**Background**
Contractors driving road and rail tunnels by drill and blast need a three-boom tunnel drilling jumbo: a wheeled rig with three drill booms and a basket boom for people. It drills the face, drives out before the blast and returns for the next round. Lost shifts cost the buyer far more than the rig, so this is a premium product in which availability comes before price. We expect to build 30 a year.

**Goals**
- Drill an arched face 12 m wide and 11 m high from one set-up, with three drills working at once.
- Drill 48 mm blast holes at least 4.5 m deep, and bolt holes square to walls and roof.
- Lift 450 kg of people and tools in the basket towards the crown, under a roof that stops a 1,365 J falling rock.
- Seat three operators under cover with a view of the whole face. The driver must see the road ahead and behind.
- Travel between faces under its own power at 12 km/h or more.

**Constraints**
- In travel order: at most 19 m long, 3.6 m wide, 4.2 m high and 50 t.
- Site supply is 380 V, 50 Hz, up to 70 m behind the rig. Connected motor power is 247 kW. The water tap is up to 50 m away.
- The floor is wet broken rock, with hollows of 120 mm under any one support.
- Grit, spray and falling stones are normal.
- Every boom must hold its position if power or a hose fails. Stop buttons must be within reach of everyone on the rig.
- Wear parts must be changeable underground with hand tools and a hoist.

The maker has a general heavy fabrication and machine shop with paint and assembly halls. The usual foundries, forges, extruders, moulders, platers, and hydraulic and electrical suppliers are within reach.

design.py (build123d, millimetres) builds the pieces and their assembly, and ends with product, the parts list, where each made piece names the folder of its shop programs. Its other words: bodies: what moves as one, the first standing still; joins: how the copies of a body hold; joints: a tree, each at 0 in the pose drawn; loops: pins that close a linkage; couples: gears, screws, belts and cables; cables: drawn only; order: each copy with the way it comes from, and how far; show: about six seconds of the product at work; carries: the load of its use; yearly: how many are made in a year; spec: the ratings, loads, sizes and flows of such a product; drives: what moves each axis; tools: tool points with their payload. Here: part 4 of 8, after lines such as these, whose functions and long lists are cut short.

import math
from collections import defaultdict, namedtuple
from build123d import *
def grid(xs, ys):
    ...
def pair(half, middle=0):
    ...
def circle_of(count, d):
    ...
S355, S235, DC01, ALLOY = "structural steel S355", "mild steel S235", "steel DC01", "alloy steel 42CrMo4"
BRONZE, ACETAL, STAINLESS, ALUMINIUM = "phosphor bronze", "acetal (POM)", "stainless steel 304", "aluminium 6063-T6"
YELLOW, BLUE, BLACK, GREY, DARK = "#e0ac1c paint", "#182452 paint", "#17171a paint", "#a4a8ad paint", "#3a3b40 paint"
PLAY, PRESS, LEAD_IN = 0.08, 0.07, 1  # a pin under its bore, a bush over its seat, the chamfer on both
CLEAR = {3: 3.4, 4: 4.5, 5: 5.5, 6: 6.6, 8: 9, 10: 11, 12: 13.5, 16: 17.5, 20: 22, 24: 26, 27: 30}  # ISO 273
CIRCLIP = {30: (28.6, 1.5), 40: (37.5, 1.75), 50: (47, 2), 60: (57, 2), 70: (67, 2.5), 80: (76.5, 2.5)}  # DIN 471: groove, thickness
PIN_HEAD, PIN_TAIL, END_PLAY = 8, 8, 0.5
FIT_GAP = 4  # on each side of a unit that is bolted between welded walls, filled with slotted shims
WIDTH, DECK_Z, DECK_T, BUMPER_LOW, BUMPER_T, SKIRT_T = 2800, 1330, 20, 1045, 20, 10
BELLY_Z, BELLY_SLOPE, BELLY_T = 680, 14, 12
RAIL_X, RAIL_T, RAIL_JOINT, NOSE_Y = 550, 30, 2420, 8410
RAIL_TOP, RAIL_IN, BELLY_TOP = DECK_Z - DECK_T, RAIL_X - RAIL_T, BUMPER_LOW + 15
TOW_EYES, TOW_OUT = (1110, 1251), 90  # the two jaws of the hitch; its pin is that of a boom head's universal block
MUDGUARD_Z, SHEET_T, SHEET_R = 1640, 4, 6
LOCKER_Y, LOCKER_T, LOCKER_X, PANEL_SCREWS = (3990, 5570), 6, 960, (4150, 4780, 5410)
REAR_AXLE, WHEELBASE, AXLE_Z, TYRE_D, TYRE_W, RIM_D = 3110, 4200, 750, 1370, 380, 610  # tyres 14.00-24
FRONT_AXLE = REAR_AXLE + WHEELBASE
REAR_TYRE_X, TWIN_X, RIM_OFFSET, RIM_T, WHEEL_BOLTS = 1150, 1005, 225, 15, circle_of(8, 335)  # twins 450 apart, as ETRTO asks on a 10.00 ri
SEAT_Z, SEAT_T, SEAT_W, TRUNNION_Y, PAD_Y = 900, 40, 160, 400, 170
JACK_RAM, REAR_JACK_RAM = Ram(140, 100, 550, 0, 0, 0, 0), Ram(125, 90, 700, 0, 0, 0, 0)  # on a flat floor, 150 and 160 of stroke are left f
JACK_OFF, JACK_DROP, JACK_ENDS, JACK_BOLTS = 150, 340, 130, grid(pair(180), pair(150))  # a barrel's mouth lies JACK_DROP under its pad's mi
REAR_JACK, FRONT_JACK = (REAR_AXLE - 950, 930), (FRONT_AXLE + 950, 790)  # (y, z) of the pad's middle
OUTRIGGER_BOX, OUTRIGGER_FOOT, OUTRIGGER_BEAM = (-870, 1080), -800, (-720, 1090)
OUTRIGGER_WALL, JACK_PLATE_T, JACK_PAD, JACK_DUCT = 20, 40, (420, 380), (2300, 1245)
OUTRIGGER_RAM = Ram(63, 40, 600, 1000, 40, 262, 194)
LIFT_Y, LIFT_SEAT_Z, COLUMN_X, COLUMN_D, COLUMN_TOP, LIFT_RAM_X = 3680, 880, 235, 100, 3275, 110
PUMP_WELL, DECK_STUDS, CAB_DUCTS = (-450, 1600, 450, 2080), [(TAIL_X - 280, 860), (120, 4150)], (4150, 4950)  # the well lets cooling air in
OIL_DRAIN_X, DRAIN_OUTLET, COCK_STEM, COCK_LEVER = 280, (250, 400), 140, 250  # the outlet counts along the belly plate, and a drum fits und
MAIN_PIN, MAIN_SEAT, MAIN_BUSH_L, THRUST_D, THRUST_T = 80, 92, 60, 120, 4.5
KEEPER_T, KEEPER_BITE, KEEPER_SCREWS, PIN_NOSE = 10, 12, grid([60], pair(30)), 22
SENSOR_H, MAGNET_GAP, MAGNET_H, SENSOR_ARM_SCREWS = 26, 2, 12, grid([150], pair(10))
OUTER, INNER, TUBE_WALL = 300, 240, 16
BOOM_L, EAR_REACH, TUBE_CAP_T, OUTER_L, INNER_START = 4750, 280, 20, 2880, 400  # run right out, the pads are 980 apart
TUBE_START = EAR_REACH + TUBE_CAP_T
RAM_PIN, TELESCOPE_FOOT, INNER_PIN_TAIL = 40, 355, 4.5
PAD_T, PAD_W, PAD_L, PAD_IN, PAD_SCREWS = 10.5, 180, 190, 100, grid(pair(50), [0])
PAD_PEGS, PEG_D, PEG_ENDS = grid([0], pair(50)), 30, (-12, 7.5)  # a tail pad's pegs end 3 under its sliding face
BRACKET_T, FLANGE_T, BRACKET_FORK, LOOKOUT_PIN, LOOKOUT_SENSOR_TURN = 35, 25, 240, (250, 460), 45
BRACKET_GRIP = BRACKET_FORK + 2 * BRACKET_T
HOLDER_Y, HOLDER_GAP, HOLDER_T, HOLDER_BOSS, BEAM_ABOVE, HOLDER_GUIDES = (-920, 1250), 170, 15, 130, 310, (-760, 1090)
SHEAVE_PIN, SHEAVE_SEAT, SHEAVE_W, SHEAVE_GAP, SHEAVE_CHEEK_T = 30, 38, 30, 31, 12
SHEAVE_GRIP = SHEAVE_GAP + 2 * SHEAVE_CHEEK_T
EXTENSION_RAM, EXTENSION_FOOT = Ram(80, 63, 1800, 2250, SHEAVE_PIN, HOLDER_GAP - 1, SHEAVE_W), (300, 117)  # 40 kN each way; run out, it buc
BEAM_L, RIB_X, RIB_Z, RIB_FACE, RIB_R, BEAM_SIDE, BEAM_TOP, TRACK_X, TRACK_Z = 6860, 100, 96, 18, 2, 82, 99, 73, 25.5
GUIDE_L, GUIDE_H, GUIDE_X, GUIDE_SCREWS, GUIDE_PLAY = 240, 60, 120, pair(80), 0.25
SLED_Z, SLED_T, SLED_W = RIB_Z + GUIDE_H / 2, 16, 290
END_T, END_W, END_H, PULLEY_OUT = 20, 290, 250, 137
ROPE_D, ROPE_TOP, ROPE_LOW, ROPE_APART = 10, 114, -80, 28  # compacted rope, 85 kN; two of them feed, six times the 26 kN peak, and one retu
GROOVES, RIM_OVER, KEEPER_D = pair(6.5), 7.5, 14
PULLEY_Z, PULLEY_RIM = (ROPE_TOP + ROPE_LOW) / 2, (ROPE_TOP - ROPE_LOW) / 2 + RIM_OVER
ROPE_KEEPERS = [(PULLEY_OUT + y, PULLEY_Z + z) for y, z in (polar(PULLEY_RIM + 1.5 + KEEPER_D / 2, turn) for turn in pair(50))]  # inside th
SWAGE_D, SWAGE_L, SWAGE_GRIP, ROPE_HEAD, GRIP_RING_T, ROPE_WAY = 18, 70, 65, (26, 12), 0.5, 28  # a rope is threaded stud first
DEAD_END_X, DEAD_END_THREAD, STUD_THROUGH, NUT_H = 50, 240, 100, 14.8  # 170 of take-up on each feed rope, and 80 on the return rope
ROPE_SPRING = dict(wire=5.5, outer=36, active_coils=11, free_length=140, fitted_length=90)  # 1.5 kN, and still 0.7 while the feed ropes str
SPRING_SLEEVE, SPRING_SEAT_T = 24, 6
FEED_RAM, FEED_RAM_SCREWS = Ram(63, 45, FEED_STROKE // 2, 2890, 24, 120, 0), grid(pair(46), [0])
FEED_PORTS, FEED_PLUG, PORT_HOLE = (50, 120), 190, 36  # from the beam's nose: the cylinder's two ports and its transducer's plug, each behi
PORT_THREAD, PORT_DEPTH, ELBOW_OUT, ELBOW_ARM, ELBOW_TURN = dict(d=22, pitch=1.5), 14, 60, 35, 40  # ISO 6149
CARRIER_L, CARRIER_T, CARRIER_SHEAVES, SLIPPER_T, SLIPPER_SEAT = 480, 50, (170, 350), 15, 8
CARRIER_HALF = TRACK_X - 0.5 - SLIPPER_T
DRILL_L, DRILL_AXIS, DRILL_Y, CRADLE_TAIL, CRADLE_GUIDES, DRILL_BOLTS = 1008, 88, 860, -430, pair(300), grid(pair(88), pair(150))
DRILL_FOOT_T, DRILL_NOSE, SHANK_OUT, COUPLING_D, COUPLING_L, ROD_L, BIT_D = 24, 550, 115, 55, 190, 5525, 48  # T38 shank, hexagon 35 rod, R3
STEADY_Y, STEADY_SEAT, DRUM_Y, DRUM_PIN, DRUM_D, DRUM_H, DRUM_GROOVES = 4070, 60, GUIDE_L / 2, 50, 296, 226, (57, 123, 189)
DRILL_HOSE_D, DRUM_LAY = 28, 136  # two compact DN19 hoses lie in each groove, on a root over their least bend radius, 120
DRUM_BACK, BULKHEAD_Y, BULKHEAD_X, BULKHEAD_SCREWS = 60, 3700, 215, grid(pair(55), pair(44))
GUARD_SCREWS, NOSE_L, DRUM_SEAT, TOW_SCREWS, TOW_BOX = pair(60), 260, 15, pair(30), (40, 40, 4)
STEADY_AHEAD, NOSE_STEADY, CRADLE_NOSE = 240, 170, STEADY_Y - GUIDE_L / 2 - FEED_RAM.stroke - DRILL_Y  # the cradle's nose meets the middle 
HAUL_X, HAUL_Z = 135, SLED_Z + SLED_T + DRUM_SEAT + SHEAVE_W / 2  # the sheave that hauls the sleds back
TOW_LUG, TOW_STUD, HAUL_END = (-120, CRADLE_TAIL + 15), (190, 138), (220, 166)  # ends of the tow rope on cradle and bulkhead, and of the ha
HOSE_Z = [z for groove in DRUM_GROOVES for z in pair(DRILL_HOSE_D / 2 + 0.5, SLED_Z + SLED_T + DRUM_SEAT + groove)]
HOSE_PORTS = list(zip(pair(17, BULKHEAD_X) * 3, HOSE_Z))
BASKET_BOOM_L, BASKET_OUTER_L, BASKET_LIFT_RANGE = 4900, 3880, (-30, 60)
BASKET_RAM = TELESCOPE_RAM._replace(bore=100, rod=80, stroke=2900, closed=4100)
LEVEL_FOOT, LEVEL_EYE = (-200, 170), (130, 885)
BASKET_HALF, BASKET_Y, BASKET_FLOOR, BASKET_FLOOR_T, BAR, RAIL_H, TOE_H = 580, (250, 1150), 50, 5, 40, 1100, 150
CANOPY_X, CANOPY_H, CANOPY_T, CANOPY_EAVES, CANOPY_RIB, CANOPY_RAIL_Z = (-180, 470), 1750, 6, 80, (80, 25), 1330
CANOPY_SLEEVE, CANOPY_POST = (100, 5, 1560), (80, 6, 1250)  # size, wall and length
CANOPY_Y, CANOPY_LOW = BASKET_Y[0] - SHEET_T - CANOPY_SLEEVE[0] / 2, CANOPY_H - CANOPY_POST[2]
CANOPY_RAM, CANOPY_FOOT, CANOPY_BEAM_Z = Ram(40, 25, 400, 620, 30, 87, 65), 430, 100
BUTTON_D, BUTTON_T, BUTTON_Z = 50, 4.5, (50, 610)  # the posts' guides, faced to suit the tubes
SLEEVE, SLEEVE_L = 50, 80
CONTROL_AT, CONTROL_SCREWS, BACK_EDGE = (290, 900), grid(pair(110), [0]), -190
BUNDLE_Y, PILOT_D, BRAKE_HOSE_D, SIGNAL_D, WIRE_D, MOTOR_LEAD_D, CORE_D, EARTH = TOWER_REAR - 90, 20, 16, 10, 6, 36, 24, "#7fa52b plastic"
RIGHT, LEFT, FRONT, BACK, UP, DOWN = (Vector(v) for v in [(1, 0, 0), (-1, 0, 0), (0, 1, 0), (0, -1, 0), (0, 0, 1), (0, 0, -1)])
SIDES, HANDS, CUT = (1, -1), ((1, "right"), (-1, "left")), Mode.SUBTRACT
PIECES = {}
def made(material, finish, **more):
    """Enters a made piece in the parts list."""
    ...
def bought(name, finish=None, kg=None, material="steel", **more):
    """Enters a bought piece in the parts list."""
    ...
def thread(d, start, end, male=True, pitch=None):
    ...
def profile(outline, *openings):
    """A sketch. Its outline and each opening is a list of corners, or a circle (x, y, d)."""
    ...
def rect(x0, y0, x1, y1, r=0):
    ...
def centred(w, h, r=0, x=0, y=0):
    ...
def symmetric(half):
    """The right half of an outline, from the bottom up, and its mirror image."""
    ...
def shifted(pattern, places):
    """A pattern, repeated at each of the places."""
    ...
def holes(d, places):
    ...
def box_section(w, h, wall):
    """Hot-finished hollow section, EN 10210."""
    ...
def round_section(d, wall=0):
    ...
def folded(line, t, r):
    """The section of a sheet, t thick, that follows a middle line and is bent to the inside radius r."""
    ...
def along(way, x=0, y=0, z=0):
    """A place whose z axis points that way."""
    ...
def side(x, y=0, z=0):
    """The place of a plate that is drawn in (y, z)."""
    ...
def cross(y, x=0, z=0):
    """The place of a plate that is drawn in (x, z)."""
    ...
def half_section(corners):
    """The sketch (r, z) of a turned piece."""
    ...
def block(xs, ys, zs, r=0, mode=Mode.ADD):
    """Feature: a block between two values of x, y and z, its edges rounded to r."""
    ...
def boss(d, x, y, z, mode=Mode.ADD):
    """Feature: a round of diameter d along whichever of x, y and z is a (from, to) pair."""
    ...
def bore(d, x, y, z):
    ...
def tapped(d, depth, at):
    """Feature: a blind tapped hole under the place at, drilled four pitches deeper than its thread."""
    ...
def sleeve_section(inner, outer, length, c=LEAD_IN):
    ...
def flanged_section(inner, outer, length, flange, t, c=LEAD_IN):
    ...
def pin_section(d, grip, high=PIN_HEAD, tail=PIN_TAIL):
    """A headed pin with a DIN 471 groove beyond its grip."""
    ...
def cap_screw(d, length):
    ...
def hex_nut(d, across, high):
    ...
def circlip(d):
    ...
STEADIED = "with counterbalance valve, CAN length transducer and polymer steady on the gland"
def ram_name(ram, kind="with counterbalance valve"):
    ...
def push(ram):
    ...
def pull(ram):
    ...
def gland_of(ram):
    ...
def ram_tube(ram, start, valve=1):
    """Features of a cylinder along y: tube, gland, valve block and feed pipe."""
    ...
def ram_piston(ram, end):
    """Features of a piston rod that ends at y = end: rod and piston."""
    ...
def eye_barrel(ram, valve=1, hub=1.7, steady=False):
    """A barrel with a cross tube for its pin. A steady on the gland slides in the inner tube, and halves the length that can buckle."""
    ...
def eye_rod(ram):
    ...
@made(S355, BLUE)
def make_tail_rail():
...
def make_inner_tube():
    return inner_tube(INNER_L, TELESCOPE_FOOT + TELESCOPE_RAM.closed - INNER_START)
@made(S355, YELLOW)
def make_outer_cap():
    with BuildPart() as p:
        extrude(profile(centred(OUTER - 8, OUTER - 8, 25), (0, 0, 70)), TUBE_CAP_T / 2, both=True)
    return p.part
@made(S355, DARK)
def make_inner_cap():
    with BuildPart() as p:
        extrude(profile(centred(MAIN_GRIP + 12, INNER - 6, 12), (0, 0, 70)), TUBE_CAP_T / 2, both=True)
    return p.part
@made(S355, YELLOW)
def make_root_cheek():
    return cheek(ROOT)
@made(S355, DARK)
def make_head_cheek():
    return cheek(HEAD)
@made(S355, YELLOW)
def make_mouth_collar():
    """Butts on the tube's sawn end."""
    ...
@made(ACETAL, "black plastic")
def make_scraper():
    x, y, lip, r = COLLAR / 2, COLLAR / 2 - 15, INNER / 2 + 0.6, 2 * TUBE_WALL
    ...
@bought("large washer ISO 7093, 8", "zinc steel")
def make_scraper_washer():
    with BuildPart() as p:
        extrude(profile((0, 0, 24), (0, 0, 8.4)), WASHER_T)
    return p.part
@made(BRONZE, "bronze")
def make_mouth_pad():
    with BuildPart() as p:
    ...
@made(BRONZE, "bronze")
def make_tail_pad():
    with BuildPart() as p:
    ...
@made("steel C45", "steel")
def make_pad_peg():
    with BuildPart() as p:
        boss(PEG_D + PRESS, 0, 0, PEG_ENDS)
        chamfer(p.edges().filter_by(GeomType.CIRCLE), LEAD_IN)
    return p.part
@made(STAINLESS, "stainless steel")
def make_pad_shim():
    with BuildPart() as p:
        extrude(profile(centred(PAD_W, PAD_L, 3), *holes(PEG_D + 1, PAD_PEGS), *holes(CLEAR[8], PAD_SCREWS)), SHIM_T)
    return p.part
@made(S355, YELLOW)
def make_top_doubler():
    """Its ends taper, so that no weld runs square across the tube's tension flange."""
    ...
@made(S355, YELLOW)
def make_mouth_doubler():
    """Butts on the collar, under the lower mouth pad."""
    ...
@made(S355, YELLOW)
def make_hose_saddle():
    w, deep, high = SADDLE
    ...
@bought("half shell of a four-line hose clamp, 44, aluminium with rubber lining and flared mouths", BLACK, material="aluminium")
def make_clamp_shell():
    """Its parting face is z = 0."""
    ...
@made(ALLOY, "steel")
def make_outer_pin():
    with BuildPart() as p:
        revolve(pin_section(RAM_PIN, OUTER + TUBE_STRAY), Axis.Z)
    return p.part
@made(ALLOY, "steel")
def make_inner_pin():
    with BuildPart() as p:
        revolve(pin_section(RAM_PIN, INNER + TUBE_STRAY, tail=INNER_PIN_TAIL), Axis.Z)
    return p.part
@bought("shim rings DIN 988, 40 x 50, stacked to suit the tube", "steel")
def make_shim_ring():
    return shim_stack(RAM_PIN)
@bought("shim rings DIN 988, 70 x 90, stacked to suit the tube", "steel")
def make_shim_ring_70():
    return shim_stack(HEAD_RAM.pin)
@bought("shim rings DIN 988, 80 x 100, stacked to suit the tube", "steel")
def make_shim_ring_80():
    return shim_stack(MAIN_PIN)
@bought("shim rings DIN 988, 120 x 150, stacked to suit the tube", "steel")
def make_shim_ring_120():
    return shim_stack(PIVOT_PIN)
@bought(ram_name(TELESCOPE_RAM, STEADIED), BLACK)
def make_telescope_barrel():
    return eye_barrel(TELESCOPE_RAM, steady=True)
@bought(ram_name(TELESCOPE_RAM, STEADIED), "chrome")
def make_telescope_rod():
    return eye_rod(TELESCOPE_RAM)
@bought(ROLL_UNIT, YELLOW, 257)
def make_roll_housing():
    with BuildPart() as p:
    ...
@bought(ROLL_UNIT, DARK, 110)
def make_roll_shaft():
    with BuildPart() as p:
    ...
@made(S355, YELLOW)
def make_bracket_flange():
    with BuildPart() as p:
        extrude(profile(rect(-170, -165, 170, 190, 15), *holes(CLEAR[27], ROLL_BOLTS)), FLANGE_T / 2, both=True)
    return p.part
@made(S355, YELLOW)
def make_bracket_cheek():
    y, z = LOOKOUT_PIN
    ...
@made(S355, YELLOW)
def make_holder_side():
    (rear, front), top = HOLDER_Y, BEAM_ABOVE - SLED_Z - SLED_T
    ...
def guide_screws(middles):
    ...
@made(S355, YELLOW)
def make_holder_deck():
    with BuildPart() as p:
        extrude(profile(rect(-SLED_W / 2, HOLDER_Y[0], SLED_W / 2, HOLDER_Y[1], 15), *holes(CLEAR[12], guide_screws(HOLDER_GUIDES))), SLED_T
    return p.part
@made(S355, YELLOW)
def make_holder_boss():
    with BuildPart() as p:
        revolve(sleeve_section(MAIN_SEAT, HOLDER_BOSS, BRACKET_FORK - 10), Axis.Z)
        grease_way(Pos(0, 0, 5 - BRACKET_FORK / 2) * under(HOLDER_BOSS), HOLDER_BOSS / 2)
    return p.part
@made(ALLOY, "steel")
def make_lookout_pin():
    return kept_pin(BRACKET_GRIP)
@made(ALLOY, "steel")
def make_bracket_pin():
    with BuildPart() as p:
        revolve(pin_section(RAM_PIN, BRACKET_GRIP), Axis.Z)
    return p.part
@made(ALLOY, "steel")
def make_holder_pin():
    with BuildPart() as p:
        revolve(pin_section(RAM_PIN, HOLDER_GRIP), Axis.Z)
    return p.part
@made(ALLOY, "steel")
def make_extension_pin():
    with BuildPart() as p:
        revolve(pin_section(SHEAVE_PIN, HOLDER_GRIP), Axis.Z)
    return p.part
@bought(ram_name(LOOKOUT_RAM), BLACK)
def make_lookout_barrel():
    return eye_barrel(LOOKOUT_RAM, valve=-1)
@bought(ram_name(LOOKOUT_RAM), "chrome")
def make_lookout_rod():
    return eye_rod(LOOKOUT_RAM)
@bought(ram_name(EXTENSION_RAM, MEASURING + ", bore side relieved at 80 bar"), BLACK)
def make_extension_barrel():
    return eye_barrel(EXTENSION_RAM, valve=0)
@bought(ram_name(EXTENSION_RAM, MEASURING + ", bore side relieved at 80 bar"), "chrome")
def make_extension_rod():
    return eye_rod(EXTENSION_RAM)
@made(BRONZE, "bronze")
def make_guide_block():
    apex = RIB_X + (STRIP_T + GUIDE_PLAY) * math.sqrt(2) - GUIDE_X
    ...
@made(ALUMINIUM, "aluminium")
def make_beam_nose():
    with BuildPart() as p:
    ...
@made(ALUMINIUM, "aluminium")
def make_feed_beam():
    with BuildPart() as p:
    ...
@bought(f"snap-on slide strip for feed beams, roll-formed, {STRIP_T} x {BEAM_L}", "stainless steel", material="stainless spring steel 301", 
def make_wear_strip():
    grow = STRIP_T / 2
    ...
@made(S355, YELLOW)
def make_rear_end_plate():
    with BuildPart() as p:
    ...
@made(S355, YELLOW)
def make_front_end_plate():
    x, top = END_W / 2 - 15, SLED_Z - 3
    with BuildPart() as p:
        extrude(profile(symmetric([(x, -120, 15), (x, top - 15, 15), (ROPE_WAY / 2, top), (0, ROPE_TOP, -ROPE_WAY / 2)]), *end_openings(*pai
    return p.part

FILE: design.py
@made(S355, YELLOW)
def make_rear_cheek():
    eye, (low, high) = (-PULLEY_OUT, EXTENSION_FOOT[1] - BEAM_ABOVE), [(-y, z) for y, z in ROPE_KEEPERS]
    outline = [(-END_T, -120), (-END_T, 100), (*high, 18), (*low, 18), (*eye, 34), (-PULLEY_OUT + 45, -140, -10)]
    with BuildPart() as p:
        extrude(profile(outline, *holes(SHEAVE_PIN, [(-PULLEY_OUT, PULLEY_Z), eye]), *holes(KEEPER_D, [low, high])), SHEAVE_CHEEK_T / 2, both=True)
    return p.part


@made(S355, YELLOW)
def make_nose_cheek():
    (low, high), seat = ROPE_KEEPERS, [(NOSE_STEADY + 20, SLED_Z + SLED_T), (NOSE_STEADY - 20, SLED_Z + SLED_T), (NOSE_STEADY - 40, 110)]
    outline = [(END_T, -100), (*low, 18), (NOSE_L, PULLEY_Z - 55), (NOSE_L, PULLEY_Z + 55), (*high, 18), *seat, (END_T, 110)]
    with BuildPart() as p:
        extrude(profile(outline, (PULLEY_OUT, PULLEY_Z, SHEAVE_PIN), *holes(KEEPER_D, ROPE_KEEPERS)), SHEAVE_CHEEK_T / 2, both=True)
    return p.part


@bought("slotted spring pin ISO 8752, 14 x 55", "blackened steel", material="spring steel")
def make_rope_keeper():
    """Spans the cheeks close to the pulley's rim, so that a slack rope can't leave its groove."""
    with BuildPart() as p:
        revolve(Pos(0, 0, SHEAVE_GRIP / 2) * sleeve_section(KEEPER_D - 6, KEEPER_D + PRESS, SHEAVE_GRIP), Axis.Z)
    return p.part


@made(S355, YELLOW)
def make_nose_disc():
    with BuildPart() as p:
        extrude(profile((0, 0, 160), (0, 0, 12)), SLED_T / 2, both=True)
    return p.part


@bought("rubber buffer 160 x 50 with M12 stud", "black rubber", 1.6, "rubber NR", threads=[thread(12, (0, 0, 0), (0, 0, -14))])
def make_face_pad():
    with BuildPart() as p:
        revolve(half_section([(0, -14), (6, -14), (6, 0), (80, 0), (62, 38, 12), (0, 50)]), Axis.Z)
    return p.part


@made(S235, YELLOW)
def make_pulley_guard():
    x, depth = END_W / 2 + 2, PULLEY_OUT + PULLEY_RIM + 5
    with BuildPart() as p:
        extrude(folded([(-x, 0), (-x, -depth), (x, -depth), (x, 0)], 4, 6), END_H / 2 - 10, both=True)
        for z in GUARD_SCREWS:
            bore(CLEAR[8], pair(END_W), -END_T / 2, z)
    return p.part


def sheave(pitch):
    """A sheave for two ropes; pitch is the diameter at the rope's middle."""
    rim, seat, half, r, c = pitch / 2 + RIM_OVER, SHEAVE_SEAT / 2, SHEAVE_W / 2, ROPE_D / 2 + 0.5, LEAD_IN
    tread = [corner for z in GROOVES for corner in ((rim, z - r), (pitch / 2 + 0.5, z, -r), (rim, z + r))]
    with BuildPart() as p:
        revolve(half_section([(seat, c - half), (seat + c, -half), (rim - c, -half), (rim, c - half), *tread, (rim, half - c), (rim - c, half), (seat + c, half), (seat, half - c)]), Axis.Z)
    return p.part


@made("steel C45", "zinc steel")
def make_end_pulley():
    return sheave(ROPE_TOP - ROPE_LOW)


@made("steel C45", "zinc steel")
def make_moving_sheave():
    return sheave(-2 * ROPE_LOW)


@bought("self-lubricating bush 30 x 38 x 30, graphite-plugged bronze for 100 MPa", "bronze", material=BRONZE)
def make_sheave_bush():
    with BuildPart() as p:
        revolve(sleeve_section(SHEAVE_PIN + PRESS, SHEAVE_SEAT + PRESS, SHEAVE_W), Axis.Z)
    return p.part


@made(ALLOY, "steel")
def make_pulley_pin():
    with BuildPart() as p:
        revolve(pin_section(SHEAVE_PIN, SHEAVE_GRIP), Axis.Z)
    return p.part


@made(S355, "zinc steel")
def make_sheave_carrier():
    with BuildPart() as p:
        extrude(profile(rect(-CARRIER_HALF, 0, CARRIER_HALF, CARRIER_L, 15), rect(-SHEAVE_GAP / 2, 75, SHEAVE_GAP / 2, CARRIER_L - 30, 11)), CARRIER_T / 2, both=True)
        for y in CARRIER_SHEAVES:
            bore(SHEAVE_PIN, pair(TRACK_X), y, 0)
        tapped(24, 40, along(BACK))
    return p.part


@made(ALLOY, "steel")
def make_carrier_pin():
    with BuildPart() as p:
        boss(SHEAVE_PIN - PLAY, 0, 0, pair(CARRIER_HALF + SLIPPER_SEAT))
        chamfer(p.edges().filter_by(GeomType.CIRCLE), LEAD_IN)
    return p.part


@made(ACETAL, "white plastic")
def make_carrier_slipper():
    """Runs in the beam's track, and caps the ends of both sheave pins."""
    with BuildPart() as p:
        block((0, SLIPPER_T), pair(CARRIER_T / 2), pair(CARRIER_L / 2 - 30))
        for z in pair((CARRIER_SHEAVES[1] - CARRIER_SHEAVES[0]) / 2):
            bore(SHEAVE_PIN - PLAY - PRESS, (0, SLIPPER_SEAT), 0, z)
    return p.part


@bought(ram_name(FEED_RAM, "foot mounted, " + STEADIED), BLACK,
        threads=[thread(start=(-FEED_RAM.foot / 2, y, 0), end=(PORT_DEPTH + 2 - FEED_RAM.foot / 2, y, 0), male=False, **PORT_THREAD) for y in FEED_PORTS])
def make_feed_barrel():
    half = FEED_RAM.foot / 2
    with BuildPart() as p:
        block(pair(half), (0, 40), pair(42))
        block((-half, 0), (0, FEED_PLUG + 20), pair(20))  # port block
        block(pair(TRACK_X - 0.5), gland_of(FEED_RAM), pair(CARRIER_T / 2))  # the steady, in the beam's tracks
        ram_tube(FEED_RAM, 40, valve=0)
        for x, z in FEED_RAM_SCREWS:
            bore(16, x, (0, 32), z)
        for y in FEED_PORTS:
            bore(PORT_THREAD["d"], (-half, PORT_DEPTH + 2 - half), y, 0)
    return p.part


@bought("long adjustable stud elbow M22 x 1.5, ISO 6149, with O-ring", "zinc steel", 0.3, threads=[thread(start=(0, 0, 0), end=(0, 0, -PORT_DEPTH), **PORT_THREAD)])
def make_port_elbow():
    """Screwed in through the beam's side; its hexagon and its hose nipple stand outside."""
    with BuildPart() as p:
        boss(PORT_THREAD["d"], 0, 0, (-PORT_DEPTH, 0))
        boss(26, 0, 0, (0, ELBOW_OUT + 14))
        extrude(Pos(0, 0, 28) * profile(circle_of(6, 31.2)), 14)
        boss(PILOT_D, (0, ELBOW_ARM), 0, ELBOW_OUT)
    return p.part


@bought(ram_name(FEED_RAM, "foot mounted, " + STEADIED), "chrome", threads=[thread(24, (0, 0, 0), (0, 34, 0))])
def make_feed_rod():
    with BuildPart() as p:
        ram_piston(FEED_RAM, 0)
        boss(24, 0, (0, 34), 0)
    return p.part


@made(S355, YELLOW)
def make_cradle():
    x = SLED_W / 2 - 18
    outline = symmetric([(30, CRADLE_TAIL + 85, -10), (40, CRADLE_TAIL), (x, CRADLE_TAIL + 15, 15), (x, CRADLE_NOSE - 15, 15)])  # notched for the return rope's head
    with BuildPart() as p:
        extrude(profile(outline, *holes(CLEAR[12], guide_screws(CRADLE_GUIDES)), *holes(16, DRILL_BOLTS)), SLED_T / 2, both=True)
    return p.part


@made(S355, YELLOW)
def make_rope_anchor():
    with BuildPart() as p:
        extrude(profile(rect(-68, BEAM_TOP + 2, 68, SLED_Z + 40), *holes(SWAGE_D + 0.5, grid((0, *pair(ROPE_APART)), [ROPE_TOP]))), END_T / 2, both=True)
    return p.part


@made(S355, YELLOW)
def make_haul_lug():
    with BuildPart() as p:
        extrude(profile(symmetric([(18, SLED_Z + SLED_T - HAUL_Z), (0, 0, 16)]), (0, 0, SWAGE_D + 0.5)), KEEPER_T / 2, both=True)
    return p.part


@bought("swaged stud terminal M16 x 240 with hexagon socket, for 10 mm wire rope", "stainless steel", threads=[thread(16, (0, 0, 0), (0, 0, DEAD_END_THREAD))])
def make_rope_tensioner():
    with BuildPart() as p:
        boss(16, 0, 0, (0, DEAD_END_THREAD))
        boss(SWAGE_D, 0, 0, (DEAD_END_THREAD, DEAD_END_THREAD + SWAGE_L))
        bore(ROPE_D, 0, 0, (DEAD_END_THREAD + SWAGE_L - SWAGE_GRIP, DEAD_END_THREAD + SWAGE_L))
        extrude(profile(circle_of(6, 9.2)), 8, mode=CUT)  # a key holds it while the nut is turned
    return p.part


@bought("swaged head terminal for 10 mm wire rope", "stainless steel")
def make_rope_stop():
    d, high = ROPE_HEAD
    with BuildPart() as p:
        boss(d, 0, 0, (0, high))
        boss(SWAGE_D, 0, 0, (-SWAGE_L, 0))
        bore(ROPE_D, 0, 0, (-SWAGE_L, high))
    return p.part


@bought("push-on retaining ring for an 18 mm shaft without groove", "stainless steel", material=STAINLESS)
def make_grip_ring():
    """Keeps a rope's head on its seat while the rope is slack: in reeving, and when a stuck rod is pulled."""
    with BuildPart() as p:
        extrude(profile((0, 0, ROPE_HEAD[0]), (0, 0, SWAGE_D)), GRIP_RING_T)
    return p.part


@made("spring steel", BLACK)
def make_rope_spring():
    with BuildPart() as p:
        extrude(round_section(ROPE_SPRING["outer"], ROPE_SPRING["wire"]), ROPE_SPRING["fitted_length"])
    return p.part


@made(S355, "zinc steel")
def make_stop_sleeve():
    """Seats and guides the spring, and takes the pull of the return stroke past it."""
    inner, r, seat, low = CLEAR[16] / 2, SPRING_SLEEVE / 2, ROPE_SPRING["outer"] / 2 + 1, -ROPE_SPRING["fitted_length"]
    with BuildPart() as p:
        revolve(half_section([(inner, low), (r - 0.5, low), (r, low + 0.5), (r, 0), (seat, 0), (seat, SPRING_SEAT_T), (inner, SPRING_SEAT_T)]), Axis.Z)
    return p.part


@bought("ISO4032 M16")
def make_tensioner_nut():
    return hex_nut(16, 24, NUT_H)


def sled_plate(outline):
    with BuildPart() as p:
        extrude(profile(outline, *holes(CLEAR[12], guide_screws([0]))), SLED_T / 2, both=True)
        for y in TOW_SCREWS:
            tapped(8, 18, along(LEFT, -SLED_W / 2, y))
    return p.part


@made(S355, YELLOW)
def make_drum_sled():
    return sled_plate(centred(SLED_W, GUIDE_L, 15))


@made(S355, YELLOW)
def make_middle_sled():
    x, y = SLED_W / 2 - 15, GUIDE_L / 2 - 15
    corner, *rest = symmetric([(x, -y, 15), (x, y, 15), (90, STEADY_AHEAD + 5, 15)])
    return sled_plate([corner, (HAUL_X, 0, 26), *rest])


@made(S355, DARK)
def make_tow_bar():
    """A strut between the two sleds. Its screws go in through the outer wall."""
    span, w = STEADY_Y - DRUM_Y, TOW_BOX[0]
    with BuildPart() as p:
        extrude(Pos(0, 0, -55) * box_section(*TOW_BOX), span + 110)
        for end, z in grid((0, span), TOW_SCREWS):
            bore(CLEAR[8], (0, w), 0, end + z)
            bore(15, (-w, 0), 0, end + z)
    return p.part


@made(S355, YELLOW)
def make_centraliser():
    with BuildPart() as p:
        extrude(profile(symmetric([(90, -DRILL_AXIS), (0, 0, 65)]), (0, 0, STEADY_SEAT)), END_T / 2, both=True)
    return p.part


@made(ACETAL, "black plastic")
def make_centraliser_bush():
    groove, ring = CIRCLIP[STEADY_SEAT]
    with BuildPart() as p:
        revolve(flanged_section(42, STEADY_SEAT - 0.2, END_T + PIN_TAIL, 80, 6), Axis.Z)
        revolve(half_section(rect(groove / 2, -END_T - END_PLAY - ring - 0.15, STEADY_SEAT, -END_T - END_PLAY)), Axis.Z, mode=CUT)
    return p.part


@made(S355, "steel")
def make_drum_axle():
    with BuildPart() as p:
        revolve(pin_section(DRUM_PIN, DRUM_H, DRUM_SEAT), Axis.Z)
    return p.part


@made(S355, "steel")
def make_haul_axle():
    with BuildPart() as p:
        revolve(pin_section(SHEAVE_PIN, SHEAVE_W, DRUM_SEAT + GROOVES[1]), Axis.Z)
    return p.part


@made(ACETAL, "black plastic")
def make_hose_drum():
    with BuildPart() as p:
        revolve(sleeve_section(DRUM_PIN + 0.2, DRUM_D, DRUM_H), Axis.Z)
        for z, d, lines in [(SHEAVE_W / 2, ROPE_D, 1), *[(z, DRILL_HOSE_D, 2) for z in DRUM_GROOVES]]:
            low, high = pair(lines * d / 2 + 1, -z)
            revolve(half_section(rect(DRUM_LAY - d / 2, low, DRUM_D, high)), Axis.Z, mode=CUT)
    return p.part


@made(S355, YELLOW)
def make_bulkhead_foot():
    with BuildPart() as p:
        extrude(profile(centred(150, 120, 10), *holes(CLEAR[10], BULKHEAD_SCREWS)), KEEPER_T / 2, both=True)
    return p.part


@made(S355, YELLOW)
def make_bulkhead():
    x, top = BULKHEAD_X, HOSE_Z[-1] + 18
    outline = [(BEAM_SIDE + KEEPER_T, -45), (x, 0, 45), (x + 30, top, 15), (x - 30, top, 15), (x - 65, 65, -20), (BEAM_SIDE + KEEPER_T, 45)]
    with BuildPart() as p:
        extrude(profile(outline, *holes(DRILL_HOSE_D, HOSE_PORTS), *holes(CLEAR[16], [HAUL_END, TOW_STUD])), END_T / 2, both=True)
    return p.part


ROCK_DRILL = "hydraulic rock drill 18 kW, 60 Hz, rotation motor 700 N m, 240 rpm, T38 shank"


@bought(ROCK_DRILL, DARK, 166)
def make_rock_drill():
    tail = DRILL_NOSE - DRILL_L
    with BuildPart() as p:
        extrude(Pos(0, 0, -DRILL_AXIS) * profile(centred(210, 380, 12), *holes(CLEAR[16], DRILL_BOLTS)), DRILL_FOOT_T)
        block(pair(68), (tail + 60, 200), pair(75), 14)  # percussion cylinder
        boss(120, 0, (tail, tail + 60), 0)
        block(pair(100), (200, 370), (-70, 135), 25)  # gear housing
        boss(125, 0, (370, 470), 0)
        boss(100, 0, (470, DRILL_NOSE), 0)  # flushing head
        boss(95, 0, (-10, 200), 85)  # rotation motor
        for s in SIDES:
            boss(130, (0, s * 125), -270, 10)  # accumulators
            boss(26, s * 76, (-120, 120), 35)  # side bolts
        bore(38.2, 0, (DRILL_NOSE - 320.2, DRILL_NOSE), 0)
        bore(52.2, 0, (DRILL_NOSE - 320.2, DRILL_NOSE - 249.8), 0)
    return p.part


T38, R32 = dict(d=38, pitch=15.6), dict(d=32, pitch=12.7)  # rope threads


@bought(ROCK_DRILL, "steel", 4, threads=[thread(start=(0, -90, 0), end=(0, 0, 0), **T38)])
def make_shank():
    with BuildPart() as p:
        boss(38, 0, (-435, 0), 0)
        boss(52, 0, (-435, -365), 0)  # splines
    return p.part


@bought("coupling sleeve T38, 55 x 190", "blackened steel", threads=[thread(start=(0, -COUPLING_L / 2, 0), end=(0, COUPLING_L / 2, 0), male=False, **T38)])
def make_coupling():
    with BuildPart() as p:
        extrude(Plane.XZ * profile((0, 0, COUPLING_D), (0, 0, 38)), COUPLING_L / 2, both=True)
    return p.part


@bought("drifter rod T38 - hexagon 35 - R32, 5525 long", "blackened steel",
        threads=[thread(start=(0, 0, 0), end=(0, 100, 0), **T38), thread(start=(0, ROD_L - 80, 0), end=(0, ROD_L, 0), **R32)])
def make_drill_rod():
    with BuildPart() as p:
        boss(38, 0, (0, 100), 0)
        extrude(Plane.XZ.offset(-100) * profile(circle_of(6, 35 / math.cos(math.pi / 6))), 180 - ROD_L)
        boss(32, 0, (ROD_L - 80, ROD_L), 0)
    return p.part


@bought("carbide button bit 48, R32", "steel", threads=[thread(start=(0, 0, -70), end=(0, 0, 0), male=False, **R32)])
def make_drill_bit():
    with BuildPart() as p:
        revolve(half_section([(0, 0), (16, 0), (16, -70), (18, -70), (20, -60), (20, 15), (BIT_D / 2, 40), (19, 48), (0, 48)]), Axis.Z)
        with Locations(*[(x, y, 47) for x, y in circle_of(5, 25)]):
            Sphere(5)
    return p.part


# ======== Basket
@made(S355, YELLOW)
def make_basket_outer_tube():
    return outer_tube(BASKET_OUTER_L, [TELESCOPE_FOOT - TUBE_START], [BASKET_OUTER_L - PAD_IN])


@made(S355, YELLOW)
def make_basket_inner_tube():
    return inner_tube(BASKET_BOOM_L - TUBE_START - INNER_START, TELESCOPE_FOOT + BASKET_RAM.closed - INNER_START)


@bought(ram_name(BASKET_RAM, STEADIED), BLACK)
def make_basket_barrel():
    return eye_barrel(BASKET_RAM, steady=True)


@bought(ram_name(BASKET_RAM, STEADIED), "chrome")
def make_basket_rod():
    return eye_rod(BASKET_RAM)


@made(S355, YELLOW)
def make_basket_cap():
    with BuildPart() as p:
        extrude(profile(centred(BRACKET_GRIP + 16, INNER + 16, 12)), TUBE_CAP_T / 2, both=True)
    return p.part


@made(S355, YELLOW)
def make_basket_ear():
    outline = [(0, 0, 90), (*LEVEL_FOOT, 45), (-EAR_REACH, 110), (-EAR_REACH, -110)]
    with BuildPart() as p:
        extrude(profile(outline, (0, 0, MAIN_PIN), (*LEVEL_FOOT, RAM_PIN), *holes(12, [(-a, b) for a, b in KEEPER_SCREWS])), BRACKET_T / 2, both=True)
    return p.part


@made(S355, YELLOW)
def make_basket_web():
    (rear, front), floor, r = BASKET_Y, BASKET_FLOOR, 2 * CANOPY_T - 1
    (inner, back), (low, high) = pair(CANOPY_SLEEVE[0] / 2, CANOPY_Y), pair(CANOPY_SLEEVE[0] / 2 + 0.5, floor + BASKET_FLOOR_T + CANOPY_BEAM_Z)
    notch = [(back, low), (inner + r, low + r, -r), (inner + r, high - r, -r), (back, high)]  # for the canopy's beam
    outline = [(0, 0, 90), (rear + 100, -110), (front - 50, floor - 40), (front - 50, floor), (back, floor), *notch, (back, LEVEL_EYE[1] + 50), (*LEVEL_EYE, 50), (40, 250)]
    with BuildPart() as p:
        extrude(profile(outline, (0, 0, HOLDER_BOSS + 0.4), (*LEVEL_EYE, RAM_PIN), *holes(8, SENSOR_ARM_SCREWS)), HOLDER_T / 2, both=True)
    return p.part


@made(S355, YELLOW)
def make_basket_floor():
    with BuildPart() as p:
        extrude(profile(rect(-BASKET_HALF - 12, BASKET_Y[0] - SHEET_T, BASKET_HALF + 12, BASKET_Y[1] + 12), *holes(14, grid((-400, -200, 200, 400), (500, 700, 900)))), BASKET_FLOOR_T / 2, both=True)
    return p.part


@made(S355, YELLOW)
def make_basket_back():
    outline = [(-BASKET_HALF, 0), (BASKET_HALF, 0), (BASKET_HALF, RAIL_H - 10), (BACK_EDGE - BAR, RAIL_H - 10), (BACK_EDGE - BAR, TOE_H), (-BASKET_HALF, TOE_H)]
    with BuildPart() as p:
        extrude(profile(outline, *[centred(340, 200, 25, CONTROL_AT[0], z) for z in (300, 560)], *holes(CLEAR[8], shifted(CONTROL_SCREWS, [CONTROL_AT])), (*CONTROL_AT, 26)), SHEET_T / 2, both=True)
    return p.part


@made(S235, YELLOW)
def make_basket_post():
    with BuildPart() as p:
        extrude(box_section(BAR, BAR, 3), RAIL_H)
    return p.part


@made(S235, YELLOW)
def make_basket_long_rail():
    with BuildPart() as p:
        extrude(box_section(BAR - 10, BAR - 10, 2.5), 2 * (BASKET_HALF - BAR))
    return p.part


@made(S235, YELLOW)
def make_basket_side_rail():
    with BuildPart() as p:
        extrude(box_section(BAR - 10, BAR - 10, 2.5), BASKET_Y[1] - BASKET_Y[0] - 2 * BAR)
    return p.part


@made(S235, YELLOW)
def make_entry_bar():
    with BuildPart() as p:
        extrude(box_section(BAR - 10, BAR - 10, 2.5), BASKET_Y[1] - BASKET_Y[0] - BAR - SLEEVE)
    return p.part


@made(S235, YELLOW)
def make_entry_sleeve():
    with BuildPart() as p:
        extrude(box_section(SLEEVE, SLEEVE, 4), SLEEVE_L)
    return p.part


@made(S355, YELLOW)
def make_canopy_rib():
    (root, tip), half, reach = CANOPY_RIB, CANOPY_POST[0] / 2, BASKET_Y[1] - CANOPY_Y - 20
    with BuildPart() as p:
        extrude(profile([(-half, 0), (-half, -root), (2 * half, -root), (reach - 10, 10 - tip, 10), (reach, 0)]), CANOPY_T / 2, both=True)
    return p.part


@made(S235, YELLOW)
def make_toe_board():
    x, (rear, front) = BASKET_HALF + 1.5, BASKET_Y
    with BuildPart() as p:
        extrude(folded([(x, rear), (x, front + 1.5), (-x, front + 1.5), (-x, rear)], 3, 4), TOE_H, dir=UP)
    return p.part


@made(S355, YELLOW)
def make_canopy_sleeve():
    """Open below, so that water runs out and the hose goes in."""
    size, wall, length = CANOPY_SLEEVE
    with BuildPart() as p:
        extrude(box_section(size, size, wall), length)
        bore(CANOPY_RAM.pin, pair(size), 0, CANOPY_FOOT)
        bore(26, pair(size), 0, CANOPY_BEAM_Z)
    return p.part


@made(S355, YELLOW)
def make_canopy_beam():
    """Takes the sleeves' moment into the basket's two webs."""
    with BuildPart() as p:
        extrude(box_section(CANOPY_SLEEVE[0], CANOPY_SLEEVE[0], CANOPY_T), CANOPY_X[1] - CANOPY_X[0] - CANOPY_SLEEVE[0])
    return p.part


@made(S355, YELLOW)
def make_canopy_post():
    size, wall, length = CANOPY_POST
    with BuildPart() as p:
        extrude(box_section(size, size, wall), length)
        bore(CANOPY_RAM.pin, pair(size), 0, CANOPY_FOOT + CANOPY_RAM.closed - CANOPY_LOW)
        for z in BUTTON_Z:
            bore(PEG_D, pair(size), 0, z)
            bore(PEG_D, 0, pair(size), z)
    return p.part


@made(ACETAL, "white plastic")
def make_post_guide():
    r, spigot, deep, c = BUTTON_D / 2, (PEG_D + PRESS) / 2, CANOPY_POST[1] - 0.5, LEAD_IN
    with BuildPart() as p:
        revolve(half_section([(0, -deep), (spigot - c, -deep), (spigot, c - deep), (spigot, 0), (r, 0), (r, BUTTON_T - c), (r - c, BUTTON_T), (0, BUTTON_T)]), Axis.Z)
    return p.part


def spring_pin(length):
    with BuildPart() as p:
        extrude(round_section(CANOPY_RAM.pin, CANOPY_RAM.pin / 5), length / 2, both=True)
        chamfer(p.edges().filter_by(GeomType.CIRCLE), LEAD_IN)
    return p.part


@bought(f"spring pin ISO 8752 {CANOPY_RAM.pin} x {CANOPY_SLEEVE[0]}", "zinc steel")
def make_canopy_foot_pin():
    return spring_pin(CANOPY_SLEEVE[0])


@bought(f"spring pin ISO 8752 {CANOPY_RAM.pin} x {CANOPY_POST[0]}", "zinc steel")
def make_canopy_eye_pin():
    return spring_pin(CANOPY_POST[0])


@bought(ram_name(CANOPY_RAM, "with lock valve"), BLACK)
def make_canopy_barrel():
    return eye_barrel(CANOPY_RAM, valve=0)


@bought(ram_name(CANOPY_RAM, "with lock valve"), "chrome")
def make_canopy_rod():
    return eye_rod(CANOPY_RAM)


@made(S355, YELLOW)
def make_canopy():
    left, right, t = CANOPY_X[0] - CANOPY_EAVES, CANOPY_X[1] + CANOPY_EAVES, CANOPY_T
    with BuildPart() as p:
        extrude(folded([(right, -50), (right, t / 2), (left, t / 2), (left, -50)], t, 2 * t), BASKET_Y[1] - CANOPY_Y + CANOPY_SLEEVE[0] / 2)
    return p.part


@bought("basket control box 24 V, CAN, with levers and stop button", GREY, 9)
def make_basket_control():
    with BuildPart() as p:
        block(pair(160), pair(110), (0, 150), 10)
        for x in (-100, -35, 35, 100):
            boss(22, x, (100, 170), 95)
        for x, y in CONTROL_SCREWS:
            bore(8, x, y, (0, 18))
    return p.part


# ======== Standard parts
@bought("ISO4762 M3x6")
def make_screw_m3x6():
    return cap_screw(3, 6)


@bought("ISO4762 M5x10")
def make_screw_m5x10():
    return cap_screw(5, 10)


@bought("ISO4762 M8x12")
def make_screw_m8x12():
    return cap_screw(8, 12)


@bought("ISO4762 M8x16")
def make_screw_m8x16():
    return cap_screw(8, 16)


@bought("ISO4762 M8x20")
def make_screw_m8x20():
    return cap_screw(8, 20)


@bought("ISO4762 M8x25")
def make_screw_m8x25():
    return cap_screw(8, 25)


@bought("ISO4762 M8x30")
def make_screw_m8x30():
    return cap_screw(8, 30)


@bought("ISO4762 M10x25")
def make_screw_m10x25():
    return cap_screw(10, 25)


@bought("ISO4762 M10x45")
def make_screw_m10x45():
    return cap_screw(10, 45)


@bought("ISO4762 M10x90")
def make_screw_m10x90():
    return cap_screw(10, 90)


@bought("ISO4762 M12x30")
def make_screw_m12x30():
    return cap_screw(12, 30)


@bought("ISO4762 M12x35")
def make_screw_m12x35():
    return cap_screw(12, 35)


@bought("ISO4762 M16x40")
def make_screw_m16x40():
    return cap_screw(16, 40)


@bought("ISO4762 M16x60")
def make_screw_m16x60():
    return cap_screw(16, 60)


@bought("ISO4762 M20x50")
def make_screw_m20x50():
    return cap_screw(20, 50)


@bought("ISO4762 M20x60")
def make_screw_m20x60():
    return cap_screw(20, 60)


@bought("ISO4762 M20x70")
def make_screw_m20x70():
    return cap_screw(20, 70)


@bought("socket cap screw M27 x 65, 10.9", "blackened steel", threads=[thread(27, (0, 0, 0), (0, 0, -65))])
def make_screw_m27x65():
    return cap_screw(27, 65)


@bought("slotted machine shims 50 x 50, slot 21, stacked to suit the gap", "stainless steel", material=STAINLESS)
def make_wall_shim():
    """Open toward y, so that it hangs on its screw."""
    half, r = 25, 10.5
    with BuildPart() as p:
        extrude(profile([(-half, -half), (half, -half), (half, half), (r, half), (0, 0, -r), (-r, half), (-half, half)]), FIT_GAP / 2, both=True)
    return p.part


@bought("circlip DIN 471, 30", "blackened steel", material="spring steel", flexible=True)
def make_circlip_30():
    return circlip(30)


@bought("circlip DIN 471, 40", "blackened steel", material="spring steel", flexible=True)
def make_circlip_40():
    return circlip(40)


@bought("circlip DIN 471, 50", "blackened steel", material="spring steel", flexible=True)
def make_circlip_50():
    return circlip(50)


@bought("circlip DIN 471, 60", "blackened steel", material="spring steel", flexible=True)
def make_circlip_60():
    return circlip(60)


@bought("circlip DIN 471, 70", "blackened steel", material="spring steel", flexible=True)
def make_circlip_70():
    return circlip(70)


@bought("circlip DIN 471, 80", "blackened steel", material="spring steel", flexible=True)
def make_circlip_80():
    return circlip(80)


# ======== Putting it together: places, bodies, joins, joints and the order of assembly
PLACES, BODIES = defaultdict(list), defaultdict(list, carrier=[])
JOINS, JOINTS, LOOPS, COUPLES, DRIVES, TOOLS, CABLES, ORDER = ([] for _ in range(8))
HERE = Location()


def spot(frame, *point):
    return (frame * Pos(*point)).position if point else frame.position


def heading(frame, way):
    return spot(frame, *way) - frame.position


def listed(vector, digits=4):
    return [round(v, digits) + 0.0 for v in vector]


def place_of(copy):
    piece, _, number = copy.rpartition("-")
    return PLACES[piece][int(number) - 1]

class Bench:
    """Where copies are put together: they belong to a body, are placed in its frame, and make up the steps of one group."""

    def __init__(self, body, frame=HERE, steps=None):
        self.body, self.frame, self.steps = body, frame, [] if steps is None else steps

    def on(self, body, frame):
        """The same group, for another body."""
        return Bench(body, frame, self.steps)

    def copy(self, piece, at=HERE, **joins):
        PLACES[piece].append(self.frame * at)
        name = f"{piece}-{len(PLACES[piece])}"
        BODIES[self.body].append(name)
        for kind, others in joins.items():
            JOINS.extend([name, other, kind] for other in ([others] if isinstance(others, str) else others))
        return name

    def step(self, names, way, travel=300, via=()):
        """Copies come in from that way; via lists further moves, outward, to where they are clear."""
        path = [listed(heading(self.frame, move), 6) for move in (way * travel, *via)]
        motion = {"path": path} if via else {"from": listed(heading(self.frame, way), 7), "travel": travel}
        self.steps.append({"put": list(names), **(motion if self.steps else {})})
        return names

    def put(self, piece, at=HERE, way=UP, travel=300, via=(), **joins):
        return self.step([self.copy(piece, at, **joins)], way, travel, via)[0]

    def insert(self, piece, at, travel=300, via=(), **joins):
        """A copy that goes in along its own axis."""
        return self.put(piece, at, heading(at, UP), travel, via, **joins)

    def mount(self, name, group, way, travel=300, via=()):
        """A group that was built aside comes in from that way."""
        ORDER.append({"group": name, "steps": group.steps})
        self.step(["@" + name], way, travel, via)

    def screws(self, d, length, at, places, into=None, grip=0, via=()):
        """Cap screws whose heads bear on the plane at; into names a bought unit whose tapped holes begin grip below it."""
        seats = [at * Pos(x, y) for x, y in places]
        self.step([self.copy(f"Screw m{d}x{length}", seat) for seat in seats], heading(at, UP), length + 5, via)
        for seat in seats if into else []:
            own = place_of(into).inverse() * self.frame * seat
            hole = thread(d, listed(spot(own, 0, 0, -grip), 2), listed(spot(own, 0, 0, -length - 2), 2), male=False)
            known = PIECES[into.rpartition("-")[0]].setdefault("threads", [])
            known += [hole] * (hole not in known)

    def pin(self, piece, d, grip, at, via=()):
        """A headed pin through a grip that is centred on at, and its circlip."""
        pin = self.insert(piece, at * Pos(0, 0, grip / 2), grip + 15, via)
        self.put(f"Circlip {d}", at * Pos(0, 0, -grip / 2 - END_PLAY - CIRCLIP[d][1] - 0.05), heading(at, DOWN), 15, snap=pin)
        return pin


def joint(kind, name, on, moves, frame, axis, limits=None, now=0, **more):
    """A joint at the frame's origin; limits are the machine's own, and now is where it stands."""
    span = {"range": [round(v - now, 2) for v in limits]} if limits else {}
    JOINTS.append({"name": name, "type": kind, "on": on, "moves": moves, "at": listed(frame.position), "axis": listed(heading(frame, axis), 9), **span, **more})


def loop(first, second, frame, axis, **more):
    LOOPS.append({"between": [first, second], "at": listed(frame.position), "axis": listed(heading(frame, axis), 9), **more})


def drive(name, by, rated, speed, **more):
    """Relief valves open a seventh above the working pressure; counterbalance valves are the brakes."""
    # A cylinder that turns a hinge is rated at its lever in the middle of the range; the lever shortens toward the ends
    DRIVES.append({"joint": name, "by": list(by[:2]), "rated": round(rated, -1), "peak": round(rated * 8 / 7, -1), "speed": speed, "brake": True, **more})


def aimed(foot, eye, across):
    """The frames of a cylinder's two ends: y from foot to eye, x along the foot's pin."""
    turn = dict(x_dir=across, z_dir=across.cross(eye - foot))
    return Location(Plane(foot, **turn)), Location(Plane(eye, **turn))


def pivoted_ram(bench, name, piece, ram, foot_body, foot, eye_body, eye, across, way, travel=300):
    """A cylinder between two parallel pins; foot, eye, across and way are in the rig's coordinates."""
    base, tip = aimed(foot, eye, across)
    parts = [bench.on(f"{name} barrel", base).copy(f"{piece} barrel"), bench.on(f"{name} rod", tip).copy(f"{piece} rod")]
    bench.on(foot_body, HERE).step(parts, way, travel)
    joint("hinge", f"{name} foot", foot_body, f"{name} barrel", base, RIGHT)
    joint("slide", f"{name} stroke", f"{name} barrel", f"{name} rod", base, FRONT, (0, ram.stroke), (eye - foot).length - ram.closed)
    loop(f"{name} rod", eye_body, tip, RIGHT)
    return parts


def cable(d, *stations, finish="black rubber"):
    """A hose, rope or lead through stations (bench, point, direction)."""
    through = [[b.body, listed(spot(b.frame, *point), 1), listed(heading(b.frame, Vector(way).normalized()), 3)] for b, point, way in stations]
    CABLES.append({"d": d, "finish": finish, "through": through})


def weld_frame():
    """The welded frame, with the console tower, the outrigger boxes and the tail's walls and posts."""
    frame = Bench("carrier")
    level = Pos(0, 0, DECK_Z - DECK_T / 2)
    deck = frame.put("Tail deck", level)
    rails, tails = [], []
    for x in pair(RAIL_X - RAIL_T / 2):
        tails.append(frame.put("Tail rail", side(x), DOWN, weld=deck))
        rails.append(frame.put("Chassis rail", side(x), DOWN, weld=[deck, tails[-1]]))
    for y in pair(TRUNNION_Y, REAR_AXLE):
        frame.put("Trunnion seat", Pos(0, y, SEAT_Z + SEAT_T / 2), DOWN, weld=rails)
    for y in pair(PAD_Y, FRONT_AXLE):
        frame.put("Axle seat", Pos(0, y, SEAT_Z + SEAT_T / 2), DOWN, weld=rails)
    seat = frame.put("Lift seat", Pos(0, LIFT_Y, LIFT_SEAT_Z - SEAT_T / 2), DOWN, weld=rails)
    for x in pair(COLUMN_X):
        frame.put("Column socket", Pos(x, LIFT_Y, LIFT_SEAT_Z + DECK_T / 2), FRONT, 400, [DOWN * 300], weld=seat)
    weld_tower(frame, rails)
    middle = frame.put("Main deck", level, weld=rails)
    for at, plate in zip(DECK_STUDS, (deck, middle)):
        frame.put("Earth stud", Pos(*at, DECK_Z), weld=plate)
    boxes = []
    for s in (-1, 1):
        boxes.append(frame.put("Outrigger box", outrigger_frame(s) * along(FRONT, 0, OUTRIGGER_BOX[0]), FRONT, 350, weld=rails + boxes))
        frame.put("Box doubler", outrigger_frame(s) * Pos(0, OUTRIGGER_BOX[1] - PAD_IN, (OUTER + JACK_PLATE_T) / 2), weld=boxes[-1])
    frame.put("Box doubler", outrigger_frame(1) * Pos(0, OUTRIGGER_BEAM[0] + OUTRIGGER_RAM.stroke + PAD_IN, -(OUTER + JACK_PLATE_T) / 2), DOWN, weld=boxes[-1])
    frame.put("Jack brace", cross(REAR_JACK[0], 0, REAR_JACK[1]), DOWN, 500, weld=tails)
    for s, tail in zip((-1, 1), tails):
        frame.put("Jack stop", side(s * (RAIL_X + RAIL_T / 2), *REAR_JACK), RIGHT * s, weld=tail)
    frame.put("Nose deck", level, weld=rails)
    frame.put("Nose plate", cross(NOSE_Y + RAIL_T / 2), FRONT, weld=rails)
    bumper = frame.put("Bumper", cross(BUMPER_T / 2), BACK, weld=[deck, *tails])
    for z in TOW_EYES:
        frame.put("Tow eye", Pos(0, 0, z), BACK, weld=bumper)
    frame.put("Tow gusset", side(0, BUMPER_T, RAIL_TOP), DOWN, weld=[bumper, deck])
    slope = Pos(0, BUMPER_T, BELLY_TOP) * Rot(-BELLY_SLOPE, 0, 0)
    belly = frame.put("Belly plate", slope * Pos(0, 0, -BELLY_T / 2), DOWN, weld=tails)
    frame.put("Drain coupling", slope * Pos(*DRAIN_OUTLET, -BELLY_T), heading(slope, DOWN), weld=belly)
    for s, rail in zip((-1, 1), rails):
        out, guard = RIGHT * s, s * (WIDTH / 2 + RAIL_X) / 2
        frame.put("Skirt", side(s * (WIDTH - SKIRT_T) / 2), out, weld=[bumper, belly])
        wall = frame.put("Wheel wall", side(s * (RAIL_X - LOCKER_T / 2), REAR_AXLE), weld=deck)
        frame.put("Rear mudguard", side(guard, REAR_AXLE), out, weld=wall)
        frame.put("Front mudguard", side(guard, FRONT_AXLE), out, weld=rail)
        locker = frame.put("Locker", side(s * LOCKER_X), DOWN, weld=[rail, middle])
        frame.put("Step", side(s * 1300, sum(LOCKER_Y) / 2, BELLY_Z), DOWN, weld=locker)
    weld_tail(frame, deck)
    return frame


def outrigger_frame(s):
    """The two boxes lie one above the other; y points the way a beam runs out."""
    return Pos(0, FRONT_JACK[0], FRONT_JACK[1] - s * OUTER / 2) * Rot(0, 0, -90 * s)


def jack(bench, name, piece, ram, wall, way):
    """A jack on the plane x = 0 of the bench, its foot on the floor."""
    high = bench.frame.position.Z
    leg = bench.on(name, bench.frame * Pos(JACK_OFF, 0, -high))
    parts = bench.step([bench.copy(f"{piece} barrel"), leg.copy(f"{piece} rod")], way, ram.stroke + 150)
    bench.screws(20, wall + 30, along(LEFT, -wall), JACK_BOLTS, parts[0], wall)
    joint("slide", name, bench.body, name, leg.frame, DOWN, (0, ram.stroke), high - JACK_DROP - 50)
    drive(name, parts, push(ram), 50)


def fit_jacks(rig):
    for s, hand in HANDS:
        turn = Rot(0, 0, 90 - 90 * s)
        jack(rig.on("carrier", Pos(s * RAIL_X, *REAR_JACK) * turn), f"rear {hand} jack", "Rear jack", REAR_JACK_RAM, RAIL_T, DOWN)
        box = rig.on("carrier", outrigger_frame(s))
        beam = Bench(f"{hand} outrigger", box.frame * Pos(0, OUTRIGGER_RAM.stroke))
        (start, end), eye = OUTRIGGER_BEAM, OUTRIGGER_FOOT + OUTRIGGER_RAM.closed
        tube = beam.put("Outrigger beam", along(FRONT, 0, start))
        plate = beam.put("Jack plate", cross(end + JACK_PLATE_T / 2, 0, s * OUTER / 2), FRONT, weld=tube)
        beam.put("Jack stop", cross(end + JACK_PLATE_T + RAIL_T / 2, 0, s * OUTER / 2), FRONT, weld=plate)
        cylinder = beam.step([box.copy("Outrigger barrel", Pos(0, OUTRIGGER_FOOT)), beam.copy("Outrigger rod", Pos(0, eye))], BACK, 1900)
        tube_pin(beam, "Inner pin", INNER, eye)
        tail_pads(beam, tube, start)
        box.mount(beam.body, beam, FRONT, 1900)
        tube_pin(box, "Outer pin", OUTER, OUTRIGGER_FOOT)
        mouth_pads(box, OUTRIGGER_BOX[1])
        joint("slide", beam.body, "carrier", beam.body, box.frame, FRONT, (0, OUTRIGGER_RAM.stroke), OUTRIGGER_RAM.stroke)
        drive(beam.body, cylinder, pull(OUTRIGGER_RAM), 100)
        jack(rig.on(beam.body, Pos(s * (end + JACK_PLATE_T + OUTRIGGER_RAM.stroke), *FRONT_JACK) * turn), f"front {hand} jack", "Jack", JACK_RAM, JACK_PLATE_T, RIGHT)


def wheels(hub, flange, twin):
    """One wheel, or two face to face, on the hub whose face is the bench's z = 0."""
    places = [Pos(0, 0, RIM_T - RIM_OFFSET)] + [along(DOWN, 0, 0, RIM_T + RIM_OFFSET)] * twin
    for k, at in enumerate(places, 1):
        wheel = Bench(hub.body, hub.frame * at)
        wheel.put("Tyre", HERE, UP, 400, press=wheel.put("Rim"))
        hub.mount(f"{hub.body} {k}", wheel, UP, 500)
    hub.screws(20, 60 if twin else 50, Pos(0, 0, RIM_T * len(places)), WHEEL_BOLTS, flange, RIM_T * len(places))


def geared(follower, driver, ratio, *copies):
    """Two shafts that a bought axle or gearbox couples."""
    COUPLES.append({"follows": follower.body, "drive": driver.body, "ratio": ratio, "between": list(copies), "unit": True})
